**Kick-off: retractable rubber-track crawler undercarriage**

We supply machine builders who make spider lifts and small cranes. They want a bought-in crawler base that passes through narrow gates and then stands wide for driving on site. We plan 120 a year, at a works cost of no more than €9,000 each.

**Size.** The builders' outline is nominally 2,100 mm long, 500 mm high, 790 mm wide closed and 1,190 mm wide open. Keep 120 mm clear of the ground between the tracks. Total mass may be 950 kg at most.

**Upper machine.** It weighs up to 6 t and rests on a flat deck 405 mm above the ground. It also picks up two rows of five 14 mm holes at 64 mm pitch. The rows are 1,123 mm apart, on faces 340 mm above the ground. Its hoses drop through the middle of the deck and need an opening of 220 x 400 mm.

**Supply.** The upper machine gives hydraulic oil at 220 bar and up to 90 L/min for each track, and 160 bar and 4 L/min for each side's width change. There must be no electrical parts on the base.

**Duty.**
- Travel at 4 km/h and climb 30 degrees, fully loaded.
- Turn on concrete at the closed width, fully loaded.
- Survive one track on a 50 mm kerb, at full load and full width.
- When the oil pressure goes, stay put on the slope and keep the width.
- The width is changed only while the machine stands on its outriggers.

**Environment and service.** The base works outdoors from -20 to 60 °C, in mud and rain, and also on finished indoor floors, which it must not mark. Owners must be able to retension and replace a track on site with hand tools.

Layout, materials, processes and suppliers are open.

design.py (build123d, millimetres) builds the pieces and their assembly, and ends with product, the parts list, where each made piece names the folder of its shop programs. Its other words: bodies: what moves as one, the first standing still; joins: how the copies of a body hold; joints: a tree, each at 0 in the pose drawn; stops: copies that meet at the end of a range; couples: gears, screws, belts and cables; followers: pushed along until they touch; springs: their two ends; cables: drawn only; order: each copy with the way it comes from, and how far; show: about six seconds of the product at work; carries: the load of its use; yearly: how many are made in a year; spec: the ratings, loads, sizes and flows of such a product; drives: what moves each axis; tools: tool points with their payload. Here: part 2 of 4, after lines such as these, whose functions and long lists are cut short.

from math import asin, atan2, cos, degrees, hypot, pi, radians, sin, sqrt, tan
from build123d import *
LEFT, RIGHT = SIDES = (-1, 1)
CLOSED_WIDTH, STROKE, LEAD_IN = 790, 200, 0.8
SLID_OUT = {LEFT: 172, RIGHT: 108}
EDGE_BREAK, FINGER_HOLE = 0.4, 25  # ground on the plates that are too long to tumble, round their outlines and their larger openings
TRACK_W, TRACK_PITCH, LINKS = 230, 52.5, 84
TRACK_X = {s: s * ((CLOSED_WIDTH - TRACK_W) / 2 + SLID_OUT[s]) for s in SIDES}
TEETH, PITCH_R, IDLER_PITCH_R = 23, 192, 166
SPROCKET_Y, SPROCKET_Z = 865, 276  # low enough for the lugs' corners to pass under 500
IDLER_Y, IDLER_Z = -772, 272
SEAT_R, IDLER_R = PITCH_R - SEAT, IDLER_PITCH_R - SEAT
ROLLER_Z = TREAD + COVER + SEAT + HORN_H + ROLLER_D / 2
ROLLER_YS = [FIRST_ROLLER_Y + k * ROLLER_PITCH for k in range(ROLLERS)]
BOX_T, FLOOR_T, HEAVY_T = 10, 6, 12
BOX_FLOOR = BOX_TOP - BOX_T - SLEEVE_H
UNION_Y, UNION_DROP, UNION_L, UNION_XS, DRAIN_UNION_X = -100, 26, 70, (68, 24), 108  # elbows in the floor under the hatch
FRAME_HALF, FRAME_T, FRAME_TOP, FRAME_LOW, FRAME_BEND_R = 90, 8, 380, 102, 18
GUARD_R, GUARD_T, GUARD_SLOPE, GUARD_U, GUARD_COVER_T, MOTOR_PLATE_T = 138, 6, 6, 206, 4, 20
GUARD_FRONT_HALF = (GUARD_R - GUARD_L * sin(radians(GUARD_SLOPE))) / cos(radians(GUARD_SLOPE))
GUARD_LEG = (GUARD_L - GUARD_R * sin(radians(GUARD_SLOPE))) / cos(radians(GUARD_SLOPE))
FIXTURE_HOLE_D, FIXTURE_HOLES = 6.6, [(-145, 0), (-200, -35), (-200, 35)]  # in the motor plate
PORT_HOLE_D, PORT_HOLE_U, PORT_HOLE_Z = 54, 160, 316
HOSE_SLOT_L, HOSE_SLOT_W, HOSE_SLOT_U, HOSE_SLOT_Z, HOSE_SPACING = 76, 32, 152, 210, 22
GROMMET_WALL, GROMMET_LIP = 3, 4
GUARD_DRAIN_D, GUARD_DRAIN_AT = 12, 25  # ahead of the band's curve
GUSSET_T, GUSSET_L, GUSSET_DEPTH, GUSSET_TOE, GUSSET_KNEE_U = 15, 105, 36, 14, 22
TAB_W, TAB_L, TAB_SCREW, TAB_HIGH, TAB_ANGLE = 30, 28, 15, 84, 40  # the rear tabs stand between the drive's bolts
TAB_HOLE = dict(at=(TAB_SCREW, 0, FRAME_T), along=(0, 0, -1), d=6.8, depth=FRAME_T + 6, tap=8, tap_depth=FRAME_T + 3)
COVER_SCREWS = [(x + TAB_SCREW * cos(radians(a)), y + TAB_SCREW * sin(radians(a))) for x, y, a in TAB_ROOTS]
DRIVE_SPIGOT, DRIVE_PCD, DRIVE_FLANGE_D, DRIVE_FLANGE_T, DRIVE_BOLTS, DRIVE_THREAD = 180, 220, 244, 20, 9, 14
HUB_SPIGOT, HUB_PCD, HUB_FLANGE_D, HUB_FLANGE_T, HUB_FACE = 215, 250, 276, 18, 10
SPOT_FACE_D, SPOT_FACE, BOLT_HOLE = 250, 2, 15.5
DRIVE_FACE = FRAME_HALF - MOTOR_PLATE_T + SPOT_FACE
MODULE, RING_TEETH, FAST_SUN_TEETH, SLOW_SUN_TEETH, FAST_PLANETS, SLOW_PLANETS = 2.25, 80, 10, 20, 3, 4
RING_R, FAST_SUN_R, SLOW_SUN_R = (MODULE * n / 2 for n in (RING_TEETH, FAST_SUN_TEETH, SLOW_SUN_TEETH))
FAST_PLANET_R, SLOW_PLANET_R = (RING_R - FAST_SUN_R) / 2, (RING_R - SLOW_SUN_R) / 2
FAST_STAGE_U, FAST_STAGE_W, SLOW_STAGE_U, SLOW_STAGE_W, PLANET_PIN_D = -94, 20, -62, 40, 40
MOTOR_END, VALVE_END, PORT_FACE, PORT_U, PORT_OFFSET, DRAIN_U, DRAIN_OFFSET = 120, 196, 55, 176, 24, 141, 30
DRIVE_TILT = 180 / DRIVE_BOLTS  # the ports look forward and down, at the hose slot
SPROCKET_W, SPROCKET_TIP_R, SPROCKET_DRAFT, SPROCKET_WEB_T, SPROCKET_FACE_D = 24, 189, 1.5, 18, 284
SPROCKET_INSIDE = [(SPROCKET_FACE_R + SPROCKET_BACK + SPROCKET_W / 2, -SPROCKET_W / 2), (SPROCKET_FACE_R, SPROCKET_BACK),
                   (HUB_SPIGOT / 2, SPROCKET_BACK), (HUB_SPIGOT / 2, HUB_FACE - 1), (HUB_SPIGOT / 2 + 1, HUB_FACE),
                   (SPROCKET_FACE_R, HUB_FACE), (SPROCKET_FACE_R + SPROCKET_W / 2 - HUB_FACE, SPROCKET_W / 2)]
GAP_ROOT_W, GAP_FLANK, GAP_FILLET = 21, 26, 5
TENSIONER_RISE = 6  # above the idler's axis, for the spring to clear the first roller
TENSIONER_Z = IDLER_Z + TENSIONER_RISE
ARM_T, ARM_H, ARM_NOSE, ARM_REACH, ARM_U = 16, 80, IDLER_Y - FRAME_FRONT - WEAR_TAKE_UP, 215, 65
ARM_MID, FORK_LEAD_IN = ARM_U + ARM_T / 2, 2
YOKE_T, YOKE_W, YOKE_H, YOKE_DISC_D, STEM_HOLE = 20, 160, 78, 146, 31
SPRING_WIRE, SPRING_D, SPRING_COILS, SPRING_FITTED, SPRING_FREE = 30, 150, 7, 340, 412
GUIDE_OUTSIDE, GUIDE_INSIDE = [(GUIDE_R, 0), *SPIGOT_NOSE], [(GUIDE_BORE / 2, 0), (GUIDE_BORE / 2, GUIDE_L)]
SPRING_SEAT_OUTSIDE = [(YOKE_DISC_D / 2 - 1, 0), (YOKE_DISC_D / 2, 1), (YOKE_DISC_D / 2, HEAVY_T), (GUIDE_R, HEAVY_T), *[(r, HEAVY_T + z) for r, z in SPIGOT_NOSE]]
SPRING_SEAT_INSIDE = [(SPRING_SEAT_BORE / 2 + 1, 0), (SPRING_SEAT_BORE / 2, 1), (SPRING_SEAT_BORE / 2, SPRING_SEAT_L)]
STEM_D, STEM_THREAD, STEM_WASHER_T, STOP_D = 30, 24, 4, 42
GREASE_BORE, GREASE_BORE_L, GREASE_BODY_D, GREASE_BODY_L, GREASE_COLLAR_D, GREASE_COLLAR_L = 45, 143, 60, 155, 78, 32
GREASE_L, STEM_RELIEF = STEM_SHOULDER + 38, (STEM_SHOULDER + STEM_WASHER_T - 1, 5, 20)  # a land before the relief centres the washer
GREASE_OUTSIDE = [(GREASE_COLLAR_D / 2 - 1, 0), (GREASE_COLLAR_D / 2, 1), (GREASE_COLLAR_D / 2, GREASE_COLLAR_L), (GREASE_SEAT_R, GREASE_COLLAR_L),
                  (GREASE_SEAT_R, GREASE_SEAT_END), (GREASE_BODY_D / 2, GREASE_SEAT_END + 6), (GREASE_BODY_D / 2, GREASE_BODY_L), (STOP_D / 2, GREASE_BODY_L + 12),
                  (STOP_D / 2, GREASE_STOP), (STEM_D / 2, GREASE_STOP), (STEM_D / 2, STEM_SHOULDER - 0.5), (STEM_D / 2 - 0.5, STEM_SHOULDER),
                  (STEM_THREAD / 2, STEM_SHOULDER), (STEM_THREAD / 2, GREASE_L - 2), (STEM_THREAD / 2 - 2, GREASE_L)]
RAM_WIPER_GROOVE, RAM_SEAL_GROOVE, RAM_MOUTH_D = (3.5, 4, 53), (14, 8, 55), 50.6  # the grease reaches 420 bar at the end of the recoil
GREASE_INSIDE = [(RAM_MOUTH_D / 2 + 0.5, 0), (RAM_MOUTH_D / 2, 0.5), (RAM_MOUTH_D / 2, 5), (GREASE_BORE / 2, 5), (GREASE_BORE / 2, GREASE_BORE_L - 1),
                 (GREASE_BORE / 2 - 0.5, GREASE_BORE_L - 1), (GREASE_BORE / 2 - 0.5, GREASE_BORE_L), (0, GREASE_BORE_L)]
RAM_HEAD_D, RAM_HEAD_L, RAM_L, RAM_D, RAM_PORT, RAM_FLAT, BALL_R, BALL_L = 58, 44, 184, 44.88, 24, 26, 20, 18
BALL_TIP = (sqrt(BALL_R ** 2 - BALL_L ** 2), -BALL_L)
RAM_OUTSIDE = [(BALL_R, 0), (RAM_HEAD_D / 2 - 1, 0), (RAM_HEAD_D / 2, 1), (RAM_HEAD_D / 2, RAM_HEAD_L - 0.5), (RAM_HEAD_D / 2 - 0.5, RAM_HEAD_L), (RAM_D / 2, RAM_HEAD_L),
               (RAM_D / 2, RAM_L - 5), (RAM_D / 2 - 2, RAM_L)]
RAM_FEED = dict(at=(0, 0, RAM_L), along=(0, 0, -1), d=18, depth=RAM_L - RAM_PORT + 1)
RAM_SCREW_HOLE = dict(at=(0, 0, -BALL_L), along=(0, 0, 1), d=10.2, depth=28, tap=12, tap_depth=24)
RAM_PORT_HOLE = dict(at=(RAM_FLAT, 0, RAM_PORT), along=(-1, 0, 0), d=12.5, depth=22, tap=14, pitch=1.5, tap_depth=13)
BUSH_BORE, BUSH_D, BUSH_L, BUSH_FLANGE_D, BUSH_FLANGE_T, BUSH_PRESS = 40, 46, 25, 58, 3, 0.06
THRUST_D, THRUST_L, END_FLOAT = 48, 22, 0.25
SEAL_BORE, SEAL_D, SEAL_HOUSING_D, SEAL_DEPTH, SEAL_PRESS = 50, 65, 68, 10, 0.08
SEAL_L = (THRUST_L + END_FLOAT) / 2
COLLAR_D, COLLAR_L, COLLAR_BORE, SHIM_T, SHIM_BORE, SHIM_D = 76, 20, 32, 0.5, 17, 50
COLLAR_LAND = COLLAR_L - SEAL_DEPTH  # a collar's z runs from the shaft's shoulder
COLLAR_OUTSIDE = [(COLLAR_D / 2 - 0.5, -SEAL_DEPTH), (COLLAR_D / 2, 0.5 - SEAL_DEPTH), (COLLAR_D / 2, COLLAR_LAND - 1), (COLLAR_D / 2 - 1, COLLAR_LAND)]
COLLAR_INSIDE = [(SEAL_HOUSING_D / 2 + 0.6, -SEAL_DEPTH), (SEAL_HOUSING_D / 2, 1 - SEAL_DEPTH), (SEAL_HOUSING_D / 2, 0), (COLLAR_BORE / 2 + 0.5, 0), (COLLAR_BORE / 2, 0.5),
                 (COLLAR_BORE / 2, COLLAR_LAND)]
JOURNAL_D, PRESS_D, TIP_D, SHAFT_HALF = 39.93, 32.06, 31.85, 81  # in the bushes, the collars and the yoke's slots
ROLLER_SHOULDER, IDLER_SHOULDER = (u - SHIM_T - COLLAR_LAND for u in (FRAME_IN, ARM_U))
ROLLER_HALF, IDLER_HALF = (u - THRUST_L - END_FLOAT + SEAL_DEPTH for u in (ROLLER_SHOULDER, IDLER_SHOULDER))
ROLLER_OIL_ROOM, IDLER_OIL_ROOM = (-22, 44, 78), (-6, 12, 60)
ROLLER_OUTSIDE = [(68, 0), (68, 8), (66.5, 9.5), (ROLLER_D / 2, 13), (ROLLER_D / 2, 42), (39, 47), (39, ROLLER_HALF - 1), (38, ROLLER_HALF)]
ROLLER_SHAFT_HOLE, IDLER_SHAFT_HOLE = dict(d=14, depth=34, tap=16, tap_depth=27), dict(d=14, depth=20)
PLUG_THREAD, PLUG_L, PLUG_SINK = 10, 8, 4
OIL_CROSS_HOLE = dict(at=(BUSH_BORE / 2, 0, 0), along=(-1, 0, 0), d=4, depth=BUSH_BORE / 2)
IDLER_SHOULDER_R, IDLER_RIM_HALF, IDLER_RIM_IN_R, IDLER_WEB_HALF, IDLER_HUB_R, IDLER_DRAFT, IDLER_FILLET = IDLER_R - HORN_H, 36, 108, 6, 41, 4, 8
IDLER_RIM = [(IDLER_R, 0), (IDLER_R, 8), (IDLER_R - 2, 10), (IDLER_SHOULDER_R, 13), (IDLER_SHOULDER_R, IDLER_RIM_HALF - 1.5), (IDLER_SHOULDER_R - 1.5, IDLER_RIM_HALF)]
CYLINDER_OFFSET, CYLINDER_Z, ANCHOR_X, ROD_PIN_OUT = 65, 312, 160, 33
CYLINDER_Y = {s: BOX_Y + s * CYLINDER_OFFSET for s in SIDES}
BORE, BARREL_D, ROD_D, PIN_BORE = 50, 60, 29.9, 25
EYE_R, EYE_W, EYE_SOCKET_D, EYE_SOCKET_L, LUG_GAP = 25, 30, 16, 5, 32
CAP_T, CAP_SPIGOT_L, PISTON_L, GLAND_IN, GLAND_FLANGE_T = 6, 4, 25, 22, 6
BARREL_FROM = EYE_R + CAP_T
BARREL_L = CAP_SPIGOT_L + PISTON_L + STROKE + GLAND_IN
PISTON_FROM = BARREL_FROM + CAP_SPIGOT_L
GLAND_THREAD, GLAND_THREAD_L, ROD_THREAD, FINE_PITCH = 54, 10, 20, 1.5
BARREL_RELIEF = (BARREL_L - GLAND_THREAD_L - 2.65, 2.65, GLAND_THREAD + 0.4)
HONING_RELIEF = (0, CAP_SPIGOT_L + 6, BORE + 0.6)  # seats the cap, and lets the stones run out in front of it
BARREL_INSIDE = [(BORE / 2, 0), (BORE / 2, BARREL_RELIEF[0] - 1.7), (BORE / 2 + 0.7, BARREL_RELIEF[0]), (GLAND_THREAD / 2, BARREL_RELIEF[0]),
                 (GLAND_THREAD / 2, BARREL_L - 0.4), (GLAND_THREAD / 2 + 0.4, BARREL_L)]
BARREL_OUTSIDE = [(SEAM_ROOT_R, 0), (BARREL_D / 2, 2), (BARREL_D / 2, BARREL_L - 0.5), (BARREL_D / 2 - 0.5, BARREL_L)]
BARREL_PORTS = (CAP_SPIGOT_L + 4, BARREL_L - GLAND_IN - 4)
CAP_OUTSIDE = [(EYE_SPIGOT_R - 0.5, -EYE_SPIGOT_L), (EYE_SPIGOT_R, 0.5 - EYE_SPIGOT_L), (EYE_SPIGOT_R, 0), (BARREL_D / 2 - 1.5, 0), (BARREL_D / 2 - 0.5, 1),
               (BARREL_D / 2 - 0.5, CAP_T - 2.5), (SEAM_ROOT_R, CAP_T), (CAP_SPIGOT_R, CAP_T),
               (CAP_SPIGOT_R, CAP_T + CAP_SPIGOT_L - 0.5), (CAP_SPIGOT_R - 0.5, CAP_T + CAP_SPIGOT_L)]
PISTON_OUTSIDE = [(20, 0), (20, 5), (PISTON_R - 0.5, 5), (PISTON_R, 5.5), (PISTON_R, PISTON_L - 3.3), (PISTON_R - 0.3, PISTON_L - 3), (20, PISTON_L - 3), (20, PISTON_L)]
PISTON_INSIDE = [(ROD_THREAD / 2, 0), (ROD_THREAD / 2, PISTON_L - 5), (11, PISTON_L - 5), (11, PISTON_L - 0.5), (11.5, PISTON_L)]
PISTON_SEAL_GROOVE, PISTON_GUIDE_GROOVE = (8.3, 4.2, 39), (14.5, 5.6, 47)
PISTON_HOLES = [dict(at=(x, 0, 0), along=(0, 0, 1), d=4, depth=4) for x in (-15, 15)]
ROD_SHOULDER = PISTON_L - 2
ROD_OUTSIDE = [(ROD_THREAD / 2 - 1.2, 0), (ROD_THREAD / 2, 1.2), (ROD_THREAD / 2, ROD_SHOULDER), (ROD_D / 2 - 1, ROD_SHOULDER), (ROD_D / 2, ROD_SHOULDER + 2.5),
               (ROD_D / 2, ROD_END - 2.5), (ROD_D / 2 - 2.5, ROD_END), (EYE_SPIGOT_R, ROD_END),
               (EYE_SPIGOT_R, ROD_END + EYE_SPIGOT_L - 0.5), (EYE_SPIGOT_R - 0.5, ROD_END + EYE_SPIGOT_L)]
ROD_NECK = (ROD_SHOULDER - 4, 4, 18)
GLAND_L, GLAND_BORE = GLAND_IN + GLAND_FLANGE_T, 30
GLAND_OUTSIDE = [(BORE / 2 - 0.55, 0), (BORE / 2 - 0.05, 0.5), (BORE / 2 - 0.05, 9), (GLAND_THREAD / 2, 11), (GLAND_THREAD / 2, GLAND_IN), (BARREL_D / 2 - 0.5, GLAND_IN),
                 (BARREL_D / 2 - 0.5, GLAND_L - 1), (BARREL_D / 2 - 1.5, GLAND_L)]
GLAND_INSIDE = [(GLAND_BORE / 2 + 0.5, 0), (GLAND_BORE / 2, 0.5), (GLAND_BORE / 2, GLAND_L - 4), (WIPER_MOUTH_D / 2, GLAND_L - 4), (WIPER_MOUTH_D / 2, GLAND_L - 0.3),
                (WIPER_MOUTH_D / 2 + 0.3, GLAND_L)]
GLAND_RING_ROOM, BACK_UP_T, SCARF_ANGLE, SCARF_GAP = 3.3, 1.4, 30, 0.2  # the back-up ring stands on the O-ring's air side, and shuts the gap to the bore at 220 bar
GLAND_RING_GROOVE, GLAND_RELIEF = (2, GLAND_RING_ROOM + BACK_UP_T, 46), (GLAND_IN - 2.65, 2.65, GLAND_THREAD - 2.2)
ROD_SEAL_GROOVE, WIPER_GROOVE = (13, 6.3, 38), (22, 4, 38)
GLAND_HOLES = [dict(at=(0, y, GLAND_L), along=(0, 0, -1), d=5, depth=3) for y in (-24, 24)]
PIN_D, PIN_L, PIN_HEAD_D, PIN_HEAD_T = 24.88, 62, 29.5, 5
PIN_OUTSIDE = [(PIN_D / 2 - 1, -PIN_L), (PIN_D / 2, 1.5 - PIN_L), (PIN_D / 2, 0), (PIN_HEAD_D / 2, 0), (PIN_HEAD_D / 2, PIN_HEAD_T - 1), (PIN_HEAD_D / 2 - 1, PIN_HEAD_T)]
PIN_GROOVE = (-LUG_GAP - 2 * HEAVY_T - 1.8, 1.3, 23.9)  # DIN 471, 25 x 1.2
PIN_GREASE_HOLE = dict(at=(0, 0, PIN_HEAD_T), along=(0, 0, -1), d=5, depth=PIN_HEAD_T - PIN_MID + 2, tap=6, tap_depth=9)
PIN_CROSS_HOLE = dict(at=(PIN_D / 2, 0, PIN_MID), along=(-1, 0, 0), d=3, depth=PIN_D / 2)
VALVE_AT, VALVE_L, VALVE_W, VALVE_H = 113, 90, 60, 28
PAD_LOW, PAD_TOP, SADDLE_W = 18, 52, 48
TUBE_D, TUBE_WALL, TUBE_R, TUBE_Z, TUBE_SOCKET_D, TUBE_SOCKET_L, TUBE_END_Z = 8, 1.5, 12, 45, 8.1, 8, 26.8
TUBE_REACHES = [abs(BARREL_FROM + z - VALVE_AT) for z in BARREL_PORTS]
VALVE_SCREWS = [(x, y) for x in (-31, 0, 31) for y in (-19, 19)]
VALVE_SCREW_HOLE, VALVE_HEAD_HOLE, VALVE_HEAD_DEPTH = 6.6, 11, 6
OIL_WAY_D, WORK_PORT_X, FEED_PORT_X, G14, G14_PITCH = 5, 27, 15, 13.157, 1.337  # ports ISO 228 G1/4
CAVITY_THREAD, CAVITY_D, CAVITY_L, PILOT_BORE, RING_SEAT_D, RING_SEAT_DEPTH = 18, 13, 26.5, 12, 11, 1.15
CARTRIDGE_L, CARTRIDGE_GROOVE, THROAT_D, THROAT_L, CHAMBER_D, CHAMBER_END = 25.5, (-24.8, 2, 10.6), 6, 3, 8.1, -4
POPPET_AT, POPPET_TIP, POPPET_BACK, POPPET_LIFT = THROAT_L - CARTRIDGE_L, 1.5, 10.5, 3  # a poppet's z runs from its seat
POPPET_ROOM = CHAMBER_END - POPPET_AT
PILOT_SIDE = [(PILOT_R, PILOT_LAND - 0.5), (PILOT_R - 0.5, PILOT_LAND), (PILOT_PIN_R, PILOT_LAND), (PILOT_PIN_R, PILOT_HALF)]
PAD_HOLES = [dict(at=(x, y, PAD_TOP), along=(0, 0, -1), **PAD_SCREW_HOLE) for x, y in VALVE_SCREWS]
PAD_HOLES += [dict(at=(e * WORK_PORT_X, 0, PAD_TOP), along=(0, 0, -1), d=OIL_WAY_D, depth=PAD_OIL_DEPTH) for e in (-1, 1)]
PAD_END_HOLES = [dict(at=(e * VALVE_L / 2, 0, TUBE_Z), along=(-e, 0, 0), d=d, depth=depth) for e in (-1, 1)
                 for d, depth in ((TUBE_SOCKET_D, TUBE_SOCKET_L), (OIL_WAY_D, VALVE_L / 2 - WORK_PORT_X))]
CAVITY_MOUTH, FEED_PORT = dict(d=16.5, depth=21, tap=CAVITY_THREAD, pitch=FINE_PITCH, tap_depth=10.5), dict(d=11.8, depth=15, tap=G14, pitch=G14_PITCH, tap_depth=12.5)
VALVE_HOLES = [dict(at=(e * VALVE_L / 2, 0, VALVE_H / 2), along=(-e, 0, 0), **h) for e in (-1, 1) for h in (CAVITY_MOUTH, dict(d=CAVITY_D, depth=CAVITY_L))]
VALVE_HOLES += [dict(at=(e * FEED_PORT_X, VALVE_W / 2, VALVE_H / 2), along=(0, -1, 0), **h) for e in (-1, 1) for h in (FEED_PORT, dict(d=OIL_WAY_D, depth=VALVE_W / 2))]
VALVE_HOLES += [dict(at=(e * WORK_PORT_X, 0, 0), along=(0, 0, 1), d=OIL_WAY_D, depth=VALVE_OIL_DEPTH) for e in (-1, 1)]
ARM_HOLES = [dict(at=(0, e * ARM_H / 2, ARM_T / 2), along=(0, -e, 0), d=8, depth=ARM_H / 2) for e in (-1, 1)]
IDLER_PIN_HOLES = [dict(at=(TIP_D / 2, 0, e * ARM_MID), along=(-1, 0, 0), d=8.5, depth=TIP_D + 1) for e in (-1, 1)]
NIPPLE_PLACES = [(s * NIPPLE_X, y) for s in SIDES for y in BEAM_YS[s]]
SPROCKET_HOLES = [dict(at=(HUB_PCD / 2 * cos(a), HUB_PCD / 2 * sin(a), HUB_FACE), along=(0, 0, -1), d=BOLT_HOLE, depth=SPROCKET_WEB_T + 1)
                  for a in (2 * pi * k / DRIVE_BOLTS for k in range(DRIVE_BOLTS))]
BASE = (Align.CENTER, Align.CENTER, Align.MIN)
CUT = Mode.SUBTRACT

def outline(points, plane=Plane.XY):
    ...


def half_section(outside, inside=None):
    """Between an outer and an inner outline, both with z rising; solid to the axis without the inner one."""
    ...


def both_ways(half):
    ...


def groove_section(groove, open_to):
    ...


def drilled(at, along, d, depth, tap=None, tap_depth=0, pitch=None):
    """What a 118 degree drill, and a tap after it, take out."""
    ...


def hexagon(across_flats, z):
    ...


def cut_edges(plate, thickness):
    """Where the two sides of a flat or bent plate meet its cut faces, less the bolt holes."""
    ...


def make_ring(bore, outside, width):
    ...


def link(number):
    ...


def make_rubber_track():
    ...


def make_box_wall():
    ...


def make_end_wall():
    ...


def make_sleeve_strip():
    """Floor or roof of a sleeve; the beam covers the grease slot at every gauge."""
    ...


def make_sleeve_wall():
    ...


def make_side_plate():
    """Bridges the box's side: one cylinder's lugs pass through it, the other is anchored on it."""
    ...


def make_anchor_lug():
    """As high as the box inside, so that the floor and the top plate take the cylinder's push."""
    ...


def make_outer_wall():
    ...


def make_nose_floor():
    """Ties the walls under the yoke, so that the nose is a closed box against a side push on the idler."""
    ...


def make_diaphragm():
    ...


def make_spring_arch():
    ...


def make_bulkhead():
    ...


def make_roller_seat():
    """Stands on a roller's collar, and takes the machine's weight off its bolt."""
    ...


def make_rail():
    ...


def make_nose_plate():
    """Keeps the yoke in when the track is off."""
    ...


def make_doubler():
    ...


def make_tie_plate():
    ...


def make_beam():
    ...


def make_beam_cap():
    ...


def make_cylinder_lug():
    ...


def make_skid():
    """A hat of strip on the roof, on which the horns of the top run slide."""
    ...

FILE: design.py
def guard_sketch(inset=0, past=0):
    """About the sprocket's axis, x rearward: round behind, tapering toward the front."""
    r, c, s = GUARD_R - inset, cos(radians(GUARD_SLOPE)), sin(radians(GUARD_SLOPE))
    knee, tip = (-r * s, r * c), (-r * s - (GUARD_LEG + past) * c, r * c - (GUARD_LEG + past) * s)
    with BuildSketch() as sketch:
        with BuildLine():
            Polyline(knee, tip, (tip[0], -tip[1]), (knee[0], -knee[1]))
            ThreePointArc((knee[0], -knee[1]), (r, 0), knee)
        make_face()
    return sketch.sketch


def make_motor_plate():
    with BuildPart() as plate:
        extrude(guard_sketch(), MOTOR_PLATE_T, dir=(0, 0, 1))
        chamfer(plate.edges().filter_by(Axis.Z).group_by(Axis.X)[0], 5)  # clears the last roller's collar
        with Locations((0, 0, MOTOR_PLATE_T - SPOT_FACE)):
            Cylinder(SPOT_FACE_D / 2, SPOT_FACE, align=BASE, mode=CUT)
            CounterSinkHole(DRIVE_SPIGOT / 2, DRIVE_SPIGOT / 2 + LEAD_IN, counter_sink_angle=90)
        with PolarLocations(DRIVE_PCD / 2, DRIVE_BOLTS, DRIVE_TILT):
            Hole(BOLT_HOLE / 2)
        with Locations(*FIXTURE_HOLES):
            Hole(FIXTURE_HOLE_D / 2)
    return plate.part


def make_gusset():
    """Ties the motor plate across the frame's end, round the sprocket; x is u."""
    face = FRAME_HALF - MOTOR_PLATE_T
    with BuildPart() as gusset:
        with BuildSketch() as sketch:
            add(outline([(-FRAME_HALF, 0), (face, 0), (face, GUSSET_L), (face - GUSSET_TOE, GUSSET_L), (GUSSET_KNEE_U, GUSSET_DEPTH),
                         (0, GUSSET_DEPTH), (-FRAME_HALF, GUSSET_TOE)]))
            fillet(sketch.vertices().filter_by(lambda v: abs(v.X - GUSSET_KNEE_U) < 1), 25)
        extrude(amount=GUSSET_T)
    return gusset.part


def make_guard_band():
    inner, c, s = GUARD_R - GUARD_T, cos(radians(GUARD_SLOPE)), sin(radians(GUARD_SLOPE))
    with BuildPart() as band:
        extrude(guard_sketch(), GUARD_U - FRAME_HALF, dir=(0, 0, 1))
        extrude(guard_sketch(GUARD_T), GUARD_U - FRAME_HALF, dir=(0, 0, 1), mode=CUT)
        tips = [(-r * s - GUARD_LEG * c, r * c - GUARD_LEG * s) for r in (inner, GUARD_R)]
        extrude(outline(tips + [(x, -y) for x, y in tips[::-1]]), GUARD_U - FRAME_HALF, dir=(0, 0, 1), mode=CUT)
        with Locations(Plane((-GUARD_R * s - GUARD_DRAIN_AT * c, GUARD_DRAIN_AT * s - GUARD_R * c, (GUARD_U - FRAME_HALF) / 2), z_dir=(-s, -c, 0))):
            Hole(GUARD_DRAIN_D / 2, GUARD_T)
    return band.part


def make_guard_front():
    with BuildPart() as plate:
        with BuildSketch():
            with Locations((FRAME_HALF, 0)):
                Rectangle(GUARD_U + GUARD_COVER_T - FRAME_HALF, 2 * GUARD_FRONT_HALF, align=(Align.MIN, Align.CENTER))
            with Locations((PORT_HOLE_U, PORT_HOLE_Z - SPROCKET_Z)):
                Circle(PORT_HOLE_D / 2, mode=CUT)
            with Locations((HOSE_SLOT_U, HOSE_SLOT_Z - SPROCKET_Z)):
                SlotOverall(HOSE_SLOT_L, HOSE_SLOT_W, mode=CUT)
        extrude(amount=GUARD_T)
    return plate.part


def make_guard_cover():
    with BuildPart() as cover:
        extrude(guard_sketch(past=-1), GUARD_COVER_T, dir=(0, 0, 1))
        chamfer(cut_edges(cover, GUARD_COVER_T), EDGE_BREAK)
        with Locations(*COVER_SCREWS):
            Hole(5)
    return cover.part


def make_cover_tab():
    with BuildPart() as tab:
        with BuildSketch() as sketch:
            Rectangle(TAB_L, TAB_W, align=(Align.MIN, Align.CENTER))
            fillet(sketch.vertices().group_by(Axis.X)[-1], 10)
        extrude(amount=FRAME_T)
        add(drilled(**TAB_HOLE), mode=CUT)
    return tab.part


# ---------------------------------------------------------------- sprocket, rollers and idler

def tooth_gap(z):
    """Takes a core bar of the track; it widens with the casting's draft."""
    grow = (z + SPROCKET_W / 2) * tan(radians(SPROCKET_DRAFT))
    root, mouth = SEAT_R - grow, SPROCKET_TIP_R + 3
    half = GAP_ROOT_W / 2 + grow * tan(radians(45 - GAP_FLANK / 2))
    wide = half + (mouth - root) * tan(radians(GAP_FLANK))
    with BuildSketch(Plane.XY.offset(z)) as gap:
        add(outline([(root, -half), (mouth, -wide), (mouth, wide), (root, half)]))
        fillet(gap.vertices().group_by(Axis.X)[0], GAP_FILLET + grow)
    return gap.sketch


def make_sprocket_blank():
    """As cast, with a tooth on +x."""
    with BuildPart() as gap:
        loft([tooth_gap(e * (SPROCKET_W / 2 + 1)) for e in (-1, 1)], ruled=True)
    with BuildPart() as blank:
        Cone(SPROCKET_TIP_R, SPROCKET_TIP_R - SPROCKET_W * tan(radians(SPROCKET_DRAFT)), SPROCKET_W)
        with PolarLocations(0, TEETH, 180 / TEETH):
            add(gap.part, mode=CUT)
    return blank.part


def make_sprocket():
    with BuildPart() as sprocket:
        add(make_sprocket_blank())
        revolve(half_section(SPROCKET_INSIDE), Axis.Z, mode=CUT)
        add([drilled(**hole) for hole in SPROCKET_HOLES], mode=CUT)
    return sprocket.part


def wheel_bore(half):
    """For a bush, its flange and a seal."""
    floor, flange_r = half - SEAL_DEPTH, BUSH_FLANGE_D / 2 + 0.5
    return [(BUSH_D / 2, floor - BUSH_FLANGE_T - 0.5), (BUSH_D / 2 + 0.5, floor - BUSH_FLANGE_T), (flange_r, floor - BUSH_FLANGE_T), (flange_r, floor),
            (SEAL_HOUSING_D / 2, floor), (SEAL_HOUSING_D / 2, half - 1), (SEAL_HOUSING_D / 2 + 0.6, half)]


def make_roller_shell():
    with BuildPart() as shell:
        revolve(half_section(both_ways(ROLLER_OUTSIDE), both_ways(wheel_bore(ROLLER_HALF))), Axis.Z)
        revolve(groove_section(ROLLER_OIL_ROOM, BUSH_BORE), Axis.Z, mode=CUT)
    return shell.part


def shaft_outline(shoulder):
    journal, press, tip = JOURNAL_D / 2, PRESS_D / 2, TIP_D / 2
    return [(journal, 0), (journal, shoulder - 0.5), (journal - 0.5, shoulder), (press, shoulder), (press, min(shoulder + COLLAR_LAND, SHAFT_HALF - 2)),
            (tip, min(shoulder + COLLAR_LAND + 1, SHAFT_HALF - 1.5)), (tip, SHAFT_HALF - 1), (tip - 1, SHAFT_HALF)]


def oil_way(end_hole):
    """From the floor of the hole in a shaft's end to its middle, tapped for the filling plug."""
    return dict(d=PLUG_THREAD - 1, depth=SHAFT_HALF + 2, tap=PLUG_THREAD, pitch=1, tap_depth=end_hole["depth"] + PLUG_SINK + PLUG_L + 1.5)


def make_wheel_shaft(shoulder, end_hole, ends, cross_holes=()):
    with BuildPart() as shaft:
        revolve(half_section(both_ways(shaft_outline(shoulder))), Axis.Z)
        add([drilled((0, 0, e * SHAFT_HALF), (0, 0, -e), **end_hole) for e in ends], mode=CUT)
        add(drilled((0, 0, SHAFT_HALF), (0, 0, -1), **oil_way(end_hole)), mode=CUT)
        add([drilled(**hole) for hole in (OIL_CROSS_HOLE, *cross_holes)], mode=CUT)
    return shaft.part


def make_roller_shaft():
    return make_wheel_shaft(ROLLER_SHOULDER, ROLLER_SHAFT_HOLE, (1, -1))


def make_end_collar():
    with BuildPart() as collar:
        revolve(half_section(COLLAR_OUTSIDE, COLLAR_INSIDE), Axis.Z)
    return collar.part


def idler_dish():
    """The cast hollow between hub and rim, on one side of the web."""
    lean, top = tan(radians(IDLER_DRAFT)), IDLER_HALF + 10
    inner, outer = IDLER_HUB_R + (IDLER_HALF - IDLER_WEB_HALF) * lean, IDLER_RIM_IN_R - (IDLER_RIM_HALF - IDLER_WEB_HALF) * lean
    with BuildSketch(Plane.XZ) as dish:
        add(outline([(inner, IDLER_WEB_HALF), (outer, IDLER_WEB_HALF), (outer + (top - IDLER_WEB_HALF) * lean, top), (inner - (top - IDLER_WEB_HALF) * lean, top)]))
        fillet(dish.vertices().group_by(Axis.Y)[0], IDLER_FILLET)
    return dish.sketch


def make_idler_wheel():
    step = (IDLER_HUB_R + IDLER_RIM_IN_R) / 2
    with BuildPart() as wheel:
        revolve(half_section(both_ways(IDLER_RIM + [(step, IDLER_RIM_HALF), (step, IDLER_HALF)]), both_ways(wheel_bore(IDLER_HALF))), Axis.Z)
        for hollow in (idler_dish(), idler_dish().mirror(Plane.XY), groove_section(IDLER_OIL_ROOM, BUSH_BORE)):
            revolve(hollow, Axis.Z, mode=CUT)
    return wheel.part


def make_idler_shaft():
    return make_wheel_shaft(IDLER_SHOULDER, IDLER_SHAFT_HOLE, (1,), IDLER_PIN_HOLES)


def make_yoke_arm():
    """The track holds the idler's shaft in the end of the slot."""
    with BuildPart() as arm:
        with BuildSketch() as sketch:
            with Locations((-ARM_NOSE, 0)):
                Rectangle(ARM_NOSE + ARM_REACH, ARM_H, align=(Align.MIN, Align.CENTER))
            with Locations((-ARM_NOSE, -TENSIONER_RISE)):
                SlotCenterToCenter(2 * ARM_NOSE, COLLAR_BORE, mode=CUT)
            chamfer(sketch.vertices().group_by(Axis.X)[0].sort_by(Axis.Y)[1:3], FORK_LEAD_IN)
        extrude(amount=ARM_T)
        add([drilled(**hole) for hole in ARM_HOLES], mode=CUT)
    return arm.part


def yoke_sketch():
    with BuildSketch() as sketch:
        RectangleRounded(YOKE_W, YOKE_H, 4)
        Circle(YOKE_DISC_D / 2)
    return sketch.sketch


def make_yoke_plate():
    with BuildPart() as plate:
        extrude(yoke_sketch(), YOKE_T)
        with Locations((0, 0, YOKE_T)):
            CounterSinkHole(STEM_HOLE / 2, STEM_HOLE / 2 + LEAD_IN, counter_sink_angle=90)
    return plate.part


def make_spring_guide():
    with BuildPart() as guide:
        revolve(half_section(GUIDE_OUTSIDE, GUIDE_INSIDE), Axis.Z)
    return guide.part


def make_recoil_spring():
    return make_ring(SPRING_D - 2 * SPRING_WIRE, SPRING_D, SPRING_FITTED)


def make_spring_seat():
    with BuildPart() as seat:
        revolve(half_section(SPRING_SEAT_OUTSIDE, SPRING_SEAT_INSIDE), Axis.Z)
    return seat.part


def make_grease_cylinder():
    with BuildPart() as cylinder:
        revolve(half_section(GREASE_OUTSIDE, GREASE_INSIDE + [(0, GREASE_L)]), Axis.Z)
        revolve(groove_section(STEM_RELIEF, STEM_D), Axis.Z, mode=CUT)
        for groove in (RAM_WIPER_GROOVE, RAM_SEAL_GROOVE):
            revolve(groove_section(groove, GREASE_BORE - 2), Axis.Z, mode=CUT)
    return cylinder.part


def make_grease_ram():
    with BuildPart() as ram:
        with BuildSketch(Plane.XZ):
            with BuildLine():
                Polyline(*RAM_OUTSIDE, (0, RAM_L), (0, -BALL_L), BALL_TIP)
                RadiusArc(BALL_TIP, RAM_OUTSIDE[0], -BALL_R)
            make_face()
        revolve(axis=Axis.Z)
        with Locations((RAM_FLAT + 5, 0, RAM_HEAD_L / 2)):
            Box(10, RAM_HEAD_D, RAM_HEAD_L + 2, mode=CUT)
        add([drilled(**hole) for hole in (RAM_FEED, RAM_SCREW_HOLE, RAM_PORT_HOLE)], mode=CUT)
    return ram.part


# ---------------------------------------------------------------- gauge cylinder and lock valve

BARREL_HOLES = [dict(at=(BARREL_D / 2, 0, z), along=(-1, 0, 0), d=d, depth=depth) for z in BARREL_PORTS
                for d, depth in ((OIL_WAY_D, 8), (TUBE_SOCKET_D, BARREL_D / 2 - TUBE_END_Z + 0.1))]
EYE_HOLE = dict(at=(EYE_R, 0, 0), along=(-1, 0, 0), d=EYE_SOCKET_D, depth=EYE_SOCKET_L)
EYE_OUTSIDE = both_ways([(EYE_R, EYE_W / 2 - 1), (EYE_R - 1, EYE_W / 2)])
EYE_INSIDE = both_ways([(PIN_BORE / 2, EYE_W / 2 - 0.5), (PIN_BORE / 2 + 0.5, EYE_W / 2)])


def make_barrel():
    with BuildPart() as barrel:
        revolve(half_section(BARREL_OUTSIDE, BARREL_INSIDE), Axis.Z)
        for groove in (HONING_RELIEF, BARREL_RELIEF):
            revolve(groove_section(groove, BORE - 2), Axis.Z, mode=CUT)
        add([drilled(**hole) for hole in BARREL_HOLES], mode=CUT)
    return barrel.part


def make_barrel_cap():
    with BuildPart() as cap:
        revolve(half_section(CAP_OUTSIDE), Axis.Z)
    return cap.part


def make_cylinder_eye():
    with BuildPart() as eye:
        revolve(half_section(EYE_OUTSIDE, EYE_INSIDE), Axis.Z)
        add(drilled(**EYE_HOLE), mode=CUT)
    return eye.part


def make_piston_rod():
    with BuildPart() as rod:
        revolve(half_section(ROD_OUTSIDE), Axis.Z)
        revolve(groove_section(ROD_NECK, ROD_THREAD + 2), Axis.Z, mode=CUT)
    return rod.part


def make_piston():
    with BuildPart() as piston:
        revolve(half_section(PISTON_OUTSIDE, PISTON_INSIDE), Axis.Z)
        for groove in (PISTON_SEAL_GROOVE, PISTON_GUIDE_GROOVE):
            revolve(groove_section(groove, BARREL_D), Axis.Z, mode=CUT)
        add([drilled(**hole) for hole in PISTON_HOLES], mode=CUT)
    return piston.part


def make_gland():
    with BuildPart() as gland:
        revolve(half_section(GLAND_OUTSIDE, GLAND_INSIDE), Axis.Z)
        for groove in (GLAND_RING_GROOVE, GLAND_RELIEF):
            revolve(groove_section(groove, GLAND_THREAD + 2), Axis.Z, mode=CUT)
        for groove in (ROD_SEAL_GROOVE, WIPER_GROOVE):
            revolve(groove_section(groove, GLAND_BORE - 2), Axis.Z, mode=CUT)
        add([drilled(**hole) for hole in GLAND_HOLES], mode=CUT)
    return gland.part


def make_cylinder_pin():
    with BuildPart() as pin:
        revolve(half_section(PIN_OUTSIDE), Axis.Z)
        revolve(groove_section(PIN_GROOVE, PIN_HEAD_D), Axis.Z, mode=CUT)
        add([drilled(**hole) for hole in (PIN_GREASE_HOLE, PIN_CROSS_HOLE)], mode=CUT)
    return pin.part

def make_valve_pad():
    with BuildPart() as pad:
        with Locations((0, 0, PAD_LOW)):
            Box(VALVE_L, VALVE_W, PAD_TOP - PAD_LOW, align=BASE)
        Box(VALVE_L, SADDLE_W, BARREL_D, mode=CUT)
        add([drilled(**hole) for hole in PAD_HOLES + PAD_END_HOLES], mode=CUT)
    return pad.part


def make_oil_tube(reach):
    start = VALVE_L / 2 - TUBE_SOCKET_L
    with BuildPart() as tube:
        with BuildLine(Plane.XZ) as path:
            FilletPolyline((start, TUBE_Z), (reach, TUBE_Z), (reach, TUBE_END_Z), radius=TUBE_R)
        with BuildSketch(Plane.YZ.offset(start)):
            with Locations((0, TUBE_Z)):
                Circle(TUBE_D / 2)
                Circle(TUBE_D / 2 - TUBE_WALL, mode=CUT)
        sweep(path=path.line)
    return tube.part


def make_short_tube():
    return make_oil_tube(TUBE_REACHES[0])


def make_long_tube():
    return make_oil_tube(TUBE_REACHES[1])


def make_valve_block():
    with BuildPart() as block:
        Box(VALVE_L, VALVE_W, VALVE_H, align=BASE)
        with Locations(*[(x, y, VALVE_H) for x, y in VALVE_SCREWS]):
            CounterBoreHole(VALVE_SCREW_HOLE / 2, VALVE_HEAD_HOLE / 2, VALVE_HEAD_DEPTH)
        with Locations((0, 0, VALVE_H / 2)):
            Cylinder(PILOT_BORE / 2, VALVE_L, rotation=(0, 90, 0), mode=CUT)
        with GridLocations(2 * WORK_PORT_X, 0, 2, 1):
            Cylinder(RING_SEAT_D / 2, RING_SEAT_DEPTH, align=BASE, mode=CUT)
        add([drilled(**hole) for hole in VALVE_HOLES], mode=CUT)
    return block.part


def make_pilot_piston():
    with BuildPart() as piston:
        revolve(half_section(both_ways(PILOT_SIDE)), Axis.Z)
    return piston.part


# ---------------------------------------------------------------- travel drive, bought as a unit; z is u, x points forward

DRIVE_BOLT_START = 180 / DRIVE_BOLTS
FAST_ORBIT, SLOW_ORBIT = RING_R - FAST_PLANET_R, RING_R - SLOW_PLANET_R
LID_SCREW_R, LID_SCREWS, LID_FACE, LID_SEAT, HUB_R, CASE_R = 99, 12, -108, -99, 106, 82
CASE_SCREWS = [Pos(x, y, 0) for x in (-28, 28) for y in (-68, 68)]
G12, G12_PITCH = 20.955, 1.814  # ISO 228 G1/2
MOTOR_PORTS = [port for e in (-1, 1) for port in ((e * PORT_OFFSET, PORT_U, G12, G12_PITCH), (e * DRAIN_OFFSET, DRAIN_U, G14, G14_PITCH))]


def make_motor_case():
    """The fixed spindle: motor housing, mounting flange, hub journal and the slow stage's planet pins."""
    back, spigot = DRIVE_FACE - DRIVE_FLANGE_T, DRIVE_SPIGOT / 2 - 0.08
    outside = [(75, -22), (75, 32), (86, 32), (86, back), (DRIVE_FLANGE_D / 2, back), (DRIVE_FLANGE_D / 2, DRIVE_FACE), (spigot, DRIVE_FACE), (spigot, 89),
               (spigot - 2, 92), (CASE_R, 92), (CASE_R, MOTOR_END)]
    inside = [(15, -22), (15, -16), (22, -16), (22, -15), (26, -15), (26, 0), (50, 0), (50, 68), (57, 68), (57, 86), (66, 86), (66, MOTOR_END)]
    with BuildPart() as case:
        revolve(half_section(outside, inside), Axis.Z)
        with Locations((0, 0, SLOW_STAGE_U)):
            with PolarLocations(SLOW_ORBIT, SLOW_PLANETS):
                Cylinder(PLANET_PIN_D / 2, SLOW_STAGE_W, align=BASE)
        with PolarLocations(DRIVE_PCD / 2, DRIVE_BOLTS, DRIVE_BOLT_START):
            Hole(DRIVE_THREAD / 2)
        with Locations((0, 0, MOTOR_END)):
            with Locations(*CASE_SCREWS):
                Hole(4, 18)
    return case.part


def make_valve_cover():
    """Closes the motor, and holds the counterbalance valve and the ports."""
    with BuildPart() as cover:
        revolve(half_section([(46, 114), (46, MOTOR_END), (CASE_R, MOTOR_END), (CASE_R, MOTOR_END + 6)]), Axis.Z)
        with BuildSketch(Plane.XY.offset(MOTOR_END + 6)):
            RectangleRounded(2 * PORT_FACE, 104, 10)
        extrude(amount=VALVE_END - MOTOR_END - 6)
        for e in (-1, 1):
            with BuildSketch(Plane((-20, e * 52, 165), z_dir=(0, e, 0))):
                RegularPolygon(16, 6)
            extrude(amount=14)
        revolve(half_section([(13, 114), (13, MOTOR_END), (26, MOTOR_END), (26, MOTOR_END + 15), (22, MOTOR_END + 15), (22, MOTOR_END + 16)]), Axis.Z, mode=CUT)
        with Locations(*CASE_SCREWS):
            with Locations((0, 0, MOTOR_END)):
                Cylinder(4.3, 6, align=BASE, mode=CUT)
        add([drilled((PORT_FACE, y, u), (-1, 0, 0), d - 3, 20, d, 16) for y, u, d, _ in MOTOR_PORTS], mode=CUT)
    return cover.part


def make_swash_plate():
    with BuildPart() as plate:
        revolve(half_section([(50, 0), (50, 40)], [(28, 0), (28, 1), (15, 1), (15, 40)]), Axis.Z)
        split(bisect_by=Plane.XY.offset(20).rotated((17, 0, 0)), keep=Keep.BOTTOM)
    return plate.part


def make_rotating_group():
    sun = FAST_SUN_R - 0.1
    with BuildPart() as group:
        revolve(half_section([(sun, FAST_STAGE_U), (sun, FAST_STAGE_U + FAST_STAGE_W), (9, FAST_STAGE_U + FAST_STAGE_W), (9, -15), (12.5, -15), (12.5, 50), (46, 50),
                              (46, 113.9), (12.5, 113.9), (12.5, MOTOR_END + 15)]), Axis.Z)
        with Locations((0, 0, 33.3)):
            with PolarLocations(32.5, 9):
                Cylinder(8, 20, align=BASE)
                Cylinder(10, 5, align=BASE)
    return group.part


def make_planet_carrier():
    """The fast stage's carrier, in one with the second sun."""
    low, sun = FAST_STAGE_U + FAST_STAGE_W + 0.3, SLOW_SUN_R - 0.1
    with BuildPart() as carrier:
        revolve(half_section([(72, low), (72, SLOW_STAGE_U - 0.3), (sun, SLOW_STAGE_U - 0.3), (sun, -22.3)], [(9.1, low), (9.1, -22.3)]), Axis.Z)
        with Locations((0, 0, FAST_STAGE_U)):
            with PolarLocations(FAST_ORBIT, FAST_PLANETS):
                Cylinder(PLANET_PIN_D / 2, FAST_STAGE_W + 1, align=BASE)
    return carrier.part


def make_planet(radius, width):
    return make_ring(PLANET_PIN_D + 0.1, 2 * radius - 0.2, width)


def make_drive_hub():
    """The ring gear, which turns and carries the sprocket."""
    spigot, top = HUB_SPIGOT / 2 - 0.12, HUB_FACE + HUB_FLANGE_T
    outside = [(HUB_R, LID_SEAT), (HUB_R, -16), (spigot, -12), (spigot, HUB_FACE), (HUB_FLANGE_D / 2, HUB_FACE), (HUB_FLANGE_D / 2, top), (110, top), (110, 50)]
    inside = [(RING_R, LID_SEAT), (RING_R, -21), (95, -21), (95, 8), (90, 8), (90, 12), (95, 12), (95, 32), (100, 32), (100, 50)]
    with BuildPart() as hub:
        revolve(half_section(outside, inside), Axis.Z)
        with PolarLocations(HUB_PCD / 2, DRIVE_BOLTS):
            Hole(DRIVE_THREAD / 2)
        with Locations((0, 0, LID_SEAT)):
            with PolarLocations(LID_SCREW_R, LID_SCREWS):
                Hole(3, 14)
    return hub.part


def make_hub_cover():
    with BuildPart() as cover:
        revolve(half_section([(HUB_R - 1, LID_FACE), (HUB_R, LID_FACE + 1), (HUB_R, LID_SEAT), (RING_R, LID_SEAT), (RING_R, FAST_STAGE_U - 0.3)]), Axis.Z)
        with PolarLocations(LID_SCREW_R, LID_SCREWS):
            Hole(3.3)
        with BuildSketch(Plane.XY.offset(LID_FACE)):
            with PolarLocations(68, 2):
                Circle(11)  # oil plugs
                RegularPolygon(4.6, 6, mode=CUT)
        extrude(amount=-4)
    return cover.part


# ---------------------------------------------------------------- standard parts

def make_hex_bolt(d, length, across_flats, head):
    with BuildPart() as bolt:
        extrude(hexagon(across_flats, 0), head)
        r = across_flats / 2
        revolve(half_section([(r, 0), (r * 1.16, head * 0.15), (r * 1.16, head * 0.85), (r, head)]), Axis.Z, mode=Mode.INTERSECT)
        revolve(half_section([(d / 2 - 0.6, -length), (d / 2, 0.6 - length), (d / 2, 0)]), Axis.Z)
    return bolt.part


def make_cap_screw(d, length, head_d, key):
    with BuildPart() as screw:
        revolve(half_section([(d / 2 - 0.6, -length), (d / 2, 0.6 - length), (d / 2, 0), (head_d / 2, 0), (head_d / 2, d * 0.9), (head_d / 2 - d / 10, d)]), Axis.Z)
        extrude(hexagon(key, d), -d * 0.55, mode=CUT)
    return screw.part


def make_nut(d, across_flats, height, collar=0):
    with BuildPart() as nut:
        extrude(hexagon(across_flats, 0), height)
        if collar:
            revolve(half_section([(across_flats * 0.47, height), (across_flats * 0.4, height + collar)]), Axis.Z)
        Hole(d / 2)
    return nut.part


def make_fitting(thread, thread_l, across_flats, hex_l, tail_d, tail_l, bore):
    with BuildPart() as fitting:
        revolve(half_section([(thread / 2 - 0.6, -thread_l), (thread / 2, 0.6 - thread_l), (thread / 2, 0)]), Axis.Z)
        extrude(hexagon(across_flats, 0), hex_l)
        revolve(half_section([(tail_d / 2, hex_l), (tail_d / 2, hex_l + tail_l - 0.6), (tail_d / 2 - 0.6, hex_l + tail_l)]), Axis.Z)
        if bore:
            Hole(bore / 2)
    return fitting.part


def make_elbow(thread, across_flats, tail_d, bore):
    leg = Plane((0, 0, -UNION_DROP), x_dir=(1, 0, 0), z_dir=(0, 1, 0))
    with BuildPart() as elbow:
        revolve(half_section([(thread / 2, 0), (thread / 2, 29.4), (thread / 2 - 0.6, 30)]), Axis.Z)
        extrude(hexagon(across_flats, 0), -8)
        with Locations((0, 0, -UNION_DROP - thread / 2)):
            Box(thread, thread, UNION_DROP + thread / 2 - 8, align=BASE)
        with Locations(leg):
            Cylinder(thread / 2 - 1, UNION_L, align=BASE)
            with Locations((0, 0, UNION_L - 30)):
                Cylinder(tail_d / 2, 30, align=BASE)
        with BuildSketch(leg.offset(20)):
            RegularPolygon(across_flats / 2, 6, major_radius=False)
        extrude(amount=18)
        add([drilled((0, 0, 30), (0, 0, -1), bore, 30 + UNION_DROP), drilled((0, UNION_L, -UNION_DROP), (0, -1, 0), bore - 0.5, UNION_L)], mode=CUT)
    return elbow.part


def make_check_cartridge():
    nose, neck = CAVITY_D / 2 - 0.05, -CAVITY_MOUTH["depth"] - 0.5
    with BuildPart() as cartridge:
        revolve(half_section([(nose, -CARTRIDGE_L), (nose, neck), (5.5, neck), (5.5, -9), (CAVITY_THREAD / 2, -9), (CAVITY_THREAD / 2, 0)]), Axis.Z)
        revolve(groove_section(CARTRIDGE_GROOVE, CAVITY_D), Axis.Z, mode=CUT)
        extrude(hexagon(22, 0), 8)
        revolve(half_section([(THROAT_D / 2, -CARTRIDGE_L), (THROAT_D / 2, POPPET_AT), (CHAMBER_D / 2, POPPET_AT), (CHAMBER_D / 2, CHAMBER_END)]), Axis.Z, mode=CUT)
        with Locations((0, 0, WORK_PORT_X - VALVE_L / 2)):
            Cylinder(2.5, CAVITY_D, rotation=(0, 90, 0), mode=CUT)
    return cartridge.part


def make_poppet():
    """A cone on the seat, a hexagon that guides it and lets the oil by, and a stem that limits its lift."""
    r = THROAT_D / 2
    with BuildPart() as poppet:
        revolve(half_section([(r - POPPET_TIP, -POPPET_TIP), (r + 0.3, 0.3), (r + 0.3, 0.8), (2, 1.5), (2, POPPET_ROOM - POPPET_LIFT)]), Axis.Z)
        extrude(hexagon(6.9, POPPET_BACK), -4)
    return poppet.part


def make_grommet():
    with BuildPart() as grommet:
        for z, grow, thickness in ((-GROMMET_WALL, GROMMET_LIP, GROMMET_WALL), (0, 0, GUARD_T), (GUARD_T, GROMMET_LIP, GROMMET_WALL)):
            with BuildSketch(Plane.XY.offset(z)):
                SlotOverall(HOSE_SLOT_L + 2 * grow, HOSE_SLOT_W + 2 * grow)
                SlotOverall(HOSE_SLOT_L - 2 * GROMMET_WALL, HOSE_SLOT_W - 2 * GROMMET_WALL, mode=CUT)
            extrude(amount=thickness)
    return grommet.part


def make_o_ring(bore, cord):
    with BuildPart() as ring:
        Torus((bore + cord) / 2, cord / 2)
    return ring.part


def make_back_up_ring():
    """Cut on a slant, so that it opens over the gland's land and its ends overlap in the groove."""
    with BuildPart() as ring:
        revolve(groove_section((0, BACK_UP_T, GLAND_RING_GROOVE[2]), BORE), Axis.Z)
        with Locations(Location((BORE / 2, 0, BACK_UP_T / 2), (SCARF_ANGLE, 0, 0))):
            Box(BORE / 4, BORE / 4, SCARF_GAP, mode=CUT)
    return ring.part


def make_circlip(bore, outside, thickness, arc=335):
    with BuildPart() as clip:
        revolve(groove_section((0, thickness, bore), outside), Axis.Z, arc)
    return clip.part


def make_rod_seal(rod_d, groove):
    """A U-cup, open toward the oil at z = 0."""
    r, rim, length = rod_d / 2, groove[2] / 2, groove[1] - 0.7
    with BuildPart() as seal:
        revolve(outline([(r - 0.3, 0), (r + 0.8, 0), (r + 1.6, length - 1.8), (rim - 1.6, length - 1.8), (rim - 0.8, 0), (rim + 0.3, 0), (rim - 0.2, length),
                         (r + 0.2, length)], Plane.XZ), Axis.Z)
    return seal.part


def make_wiper(rod_d, groove):
    """Its foot lies in the groove, and its lip leans out along z onto the rod."""
    r, rim, foot = rod_d / 2, groove[2] / 2, groove[1] - 0.2
    with BuildPart() as wiper:
        revolve(outline([(r + 0.6, 0), (rim, 0), (rim, foot), (r + 2.6, foot), (r + 0.7, foot + 3), (r - 0.5, foot + 3), (r + 0.6, foot)], Plane.XZ), Axis.Z)
    return wiper.part


def make_bush():
    """The flange's face is at z = 0."""
    r = (BUSH_D + BUSH_PRESS) / 2
    with BuildPart() as bush:
        revolve(half_section([(r - 0.5, -BUSH_L), (r, 1 - BUSH_L), (r, -BUSH_FLANGE_T), (BUSH_FLANGE_D / 2, -BUSH_FLANGE_T), (BUSH_FLANGE_D / 2, 0)],
                             [(BUSH_BORE / 2, -BUSH_L), (BUSH_BORE / 2, 0)]), Axis.Z)
    return bush.part


def make_seal_half():
    r, face = (SEAL_HOUSING_D + SEAL_PRESS) / 2, SEAL_L - 0.02
    with BuildPart() as seal:
        revolve(half_section([(r - 2, 0), (r, 2), (r, 5), (r - 3, 8), (SEAL_D / 2, face - 2), (SEAL_D / 2, face)], [(SEAL_BORE / 2, 0), (SEAL_BORE / 2, face)]), Axis.Z)
    return seal.part


def make_oil_plug():
    with BuildPart() as plug:
        revolve(half_section([(PLUG_THREAD / 2 - 0.6, -PLUG_L), (PLUG_THREAD / 2, 0.6 - PLUG_L), (PLUG_THREAD / 2, 0)]), Axis.Z)
        extrude(hexagon(5, 0), -4, mode=CUT)
    return plug.part


# ---------------------------------------------------------------- places

X, Y, Z = Vector(1, 0, 0), Vector(0, 1, 0), Vector(0, 0, 1)


def place(origin, x_dir, z_dir):
    return Location(Plane(origin, x_dir=x_dir, z_dir=z_dir))


def spot(s, u, y, z):
    return (TRACK_X[s] - s * u, y, z)


def lengthwise(s, u, thickness, y=0, z=0):
    """An upright plate between u and u + thickness; its x is the machine's y."""
    return place(spot(s, u + thickness * (s > 0), y, z), Y, X)


def crosswise(s, y, thickness, z=0, e=1):
    """An upright plate between y and y + thickness; its x points inboard, or outboard if e is -1."""
    return place(spot(s, 0, y + thickness * (s * e < 0), z), X * (-s * e), Y * (s * e))


def axle(s, y, z, e=1):
    """z points inboard, or outboard if e is -1; x points forward."""
    return place(spot(s, 0, y, z), -Y, X * (-s * e))


def drive(s, u=0):
    return axle(s, SPROCKET_Y, SPROCKET_Z) * Rot(0, 0, -s * DRIVE_TILT) * Pos(0, 0, u)


def hub(s, u=0):
    """Turned so that a sprocket tooth stands in a window of the track."""
    window = max((link(k + 0.5) for k in range(LINKS)), key=lambda plane: plane.origin.Y)
    return place(spot(s, u, SPROCKET_Y, SPROCKET_Z), window.z_dir, X * -s)


def tensioner(s, y):
    return place(spot(s, 0, y, TENSIONER_Z), X * s, -Y)


def cylinder(s, z=0):
    """x is up, z runs toward the frame that this cylinder moves."""
    return place((s * (z - ANCHOR_X), CYLINDER_Y[s], CYLINDER_Z), Z, X * s)


def valve(s, z=0):
    return place((s * (VALVE_AT - ANCHOR_X), CYLINDER_Y[s], CYLINDER_Z + z), X * s, Z)


def pins(s):
    head = LUG_GAP / 2 + HEAVY_T
    return [place((-s * ANCHOR_X, CYLINDER_Y[s] + s * head, CYLINDER_Z), Z, Y * s), place(spot(s, FRAME_HALF + ROD_PIN_OUT, CYLINDER_Y[s], CYLINDER_Z + head), X, Z)]


def polar(radius, count, start=0):
    return [Rot(0, 0, start + k * 360 / count) * Pos(radius, 0, 0) for k in range(count)]


def union(x, z=0):
    return Location((x, UNION_Y, BOX_FLOOR - FLOOR_T + z))


def port(s, above, u):
    return drive(s, u) * place((PORT_FACE, s * above, 0), Z, X)


def cartridge_at(s, e):
    return valve(s, PAD_TOP + VALVE_H / 2) * Rot(0, e * 90, 0) * Pos(0, 0, VALVE_L / 2)


ENDS = (1, -1)
FLIP = Rot(180, 0, 0)
WHEEL_SEATS = [(y, ROLLER_Z, ROLLER_SHOULDER, ROLLER_SHAFT_HOLE) for y in ROLLER_YS] + [(IDLER_Y, IDLER_Z, IDLER_SHOULDER, IDLER_SHAFT_HOLE)]
SHOULDERS = [axle(s, y, z, e) * Pos(0, 0, u) for s in SIDES for y, z, u, _ in WHEEL_SEATS for e in ENDS]
NIPPLES = [at * Pos(0, 0, PIN_HEAD_T) for s in SIDES for at in pins(s)] + [Pos(x, y, BOX_FLOOR - FLOOR_T) * FLIP for x, y in NIPPLE_PLACES]
GLAND_AT = BARREL_FROM + BARREL_L - GLAND_IN
PISTON_AT = {s: PISTON_FROM + SLID_OUT[s] for s in SIDES}
ROD_AT = {s: PISTON_AT[s] + PISTON_L - ROD_SHOULDER for s in SIDES}

if __name__ == "__main__":
    track = make_rubber_track()
    box_wall, end_wall, sleeve_strip, sleeve_wall, side_plate, anchor_lug = make_box_wall(), make_end_wall(), make_sleeve_strip(), make_sleeve_wall(), make_side_plate(), make_anchor_lug()
    outer_wall, diaphragm, arch, bulkhead, rail, nose_plate = make_outer_wall(), make_diaphragm(), make_spring_arch(), make_bulkhead(), make_rail(), make_nose_plate()
    nose_floor, roller_seat, gusset, collar, spring_guide = make_nose_floor(), make_roller_seat(), make_gusset(), make_end_collar(), make_spring_guide()
    doubler, tie_plate, beam, beam_cap, cylinder_lug, skid = make_doubler(), make_tie_plate(), make_beam(), make_beam_cap(), make_cylinder_lug(), make_skid()
    motor_plate, guard_band, guard_front, guard_cover, cover_tab = make_motor_plate(), make_guard_band(), make_guard_front(), make_guard_cover(), make_cover_tab()
    sprocket, roller_shell, roller_shaft, idler_wheel, idler_shaft = make_sprocket(), make_roller_shell(), make_roller_shaft(), make_idler_wheel(), make_idler_shaft()
    yoke_arm, yoke_plate, spring, spring_seat, grease_cylinder, ram = make_yoke_arm(), make_yoke_plate(), make_recoil_spring(), make_spring_seat(), make_grease_cylinder(), make_grease_ram()
    barrel, cap, eye, rod, piston, gland, pin = make_barrel(), make_barrel_cap(), make_cylinder_eye(), make_piston_rod(), make_piston(), make_gland(), make_cylinder_pin()
    pad, short_tube, long_tube, block, pilot, cartridge = make_valve_pad(), make_short_tube(), make_long_tube(), make_valve_block(), make_pilot_piston(), make_check_cartridge()
    case, valve_cover, swash_plate, rotating_group, carrier = make_motor_case(), make_valve_cover(), make_swash_plate(), make_rotating_group(), make_planet_carrier()
    drive_hub, hub_cover = make_drive_hub(), make_hub_cover()
    fast_planet, slow_planet = make_planet(FAST_PLANET_R, FAST_STAGE_W), make_planet(SLOW_PLANET_R, SLOW_STAGE_W - 0.3)
    lid_screw, case_screw = make_cap_screw(6, 20, 10, 5), make_cap_screw(8, 20, 13, 6)
    hub_inner, hub_outer, shaft_inner, shaft_outer = make_ring(150, 168, 20), make_ring(168.1, 190, 20), make_ring(25, 33.6, 15), make_ring(33.7, 52, 15)
    hub_nut, fixed_seal, turning_seal, shaft_seal = make_ring(150, 168, 8), make_ring(172, 199.6, 9.95), make_ring(172.4, 200, 9.95), make_ring(18, 30, 6)
    brake_plate, brake_disc, brake_piston, brake_spring = make_ring(94, 114, 4), make_ring(92, 112, 2.8), make_ring(94, 132, 26), make_ring(102, 132, 8)
    bush, thrust_ring, seal_half, oil_plug, shim = make_bush(), make_ring(BUSH_BORE, THRUST_D, THRUST_L), make_seal_half(), make_oil_plug(), make_ring(SHIM_BORE, SHIM_D, SHIM_T)
    m16, m14, m8, short_m8 = make_hex_bolt(16, 35, 24, 10), make_hex_bolt(DRIVE_THREAD, 35, 21, 8.8), make_hex_bolt(8, 16, 13, 5.3), make_hex_bolt(8, 12, 13, 5.3)
    ram_screw, valve_screw, roller_washer, spring_washer = make_cap_screw(12, 40, 18, 10), make_cap_screw(6, 35, 10, 5), make_ring(17, 30, 3), make_ring(25, 44, STEM_WASHER_T)
    spring_nut, spring_pin, pin_clip, grommet = make_nut(STEM_THREAD, 36, 21.5, 7.2), make_ring(5, 8, ARM_H), make_circlip(PIN_GROOVE[2], 30, 1.2), make_grommet()
    piston_seal, guide_ring = make_ring(PISTON_SEAL_GROOVE[2], BORE + 1.4, 3.8), make_circlip(PISTON_GUIDE_GROOVE[2], BORE - 0.04, 5.4, 355)
    rod_seal, wiper = make_rod_seal(ROD_D, ROD_SEAL_GROOVE), make_wiper(ROD_D, WIPER_GROOVE)
    ram_seal, ram_wiper = make_rod_seal(RAM_D, RAM_SEAL_GROOVE), make_wiper(RAM_D, RAM_WIPER_GROOVE)
    gland_ring, rod_ring, port_ring, nose_ring = make_o_ring(46, 2.5), make_o_ring(18, 2.5), make_o_ring(8, 1.5), make_o_ring(10.5, 1.5)
    back_up_ring, poppet, poppet_spring = make_back_up_ring(), make_poppet(), make_ring(5.4, 6.8, POPPET_ROOM - POPPET_BACK)
    adapter, nipple, grease_valve = make_fitting(G14, 10, 19, 5, 14, 5, 6), make_fitting(6, 5.5, 7, 2, 6.5, 1.5, 2), make_fitting(14, 10, 19, 36, 7, 12, 3)
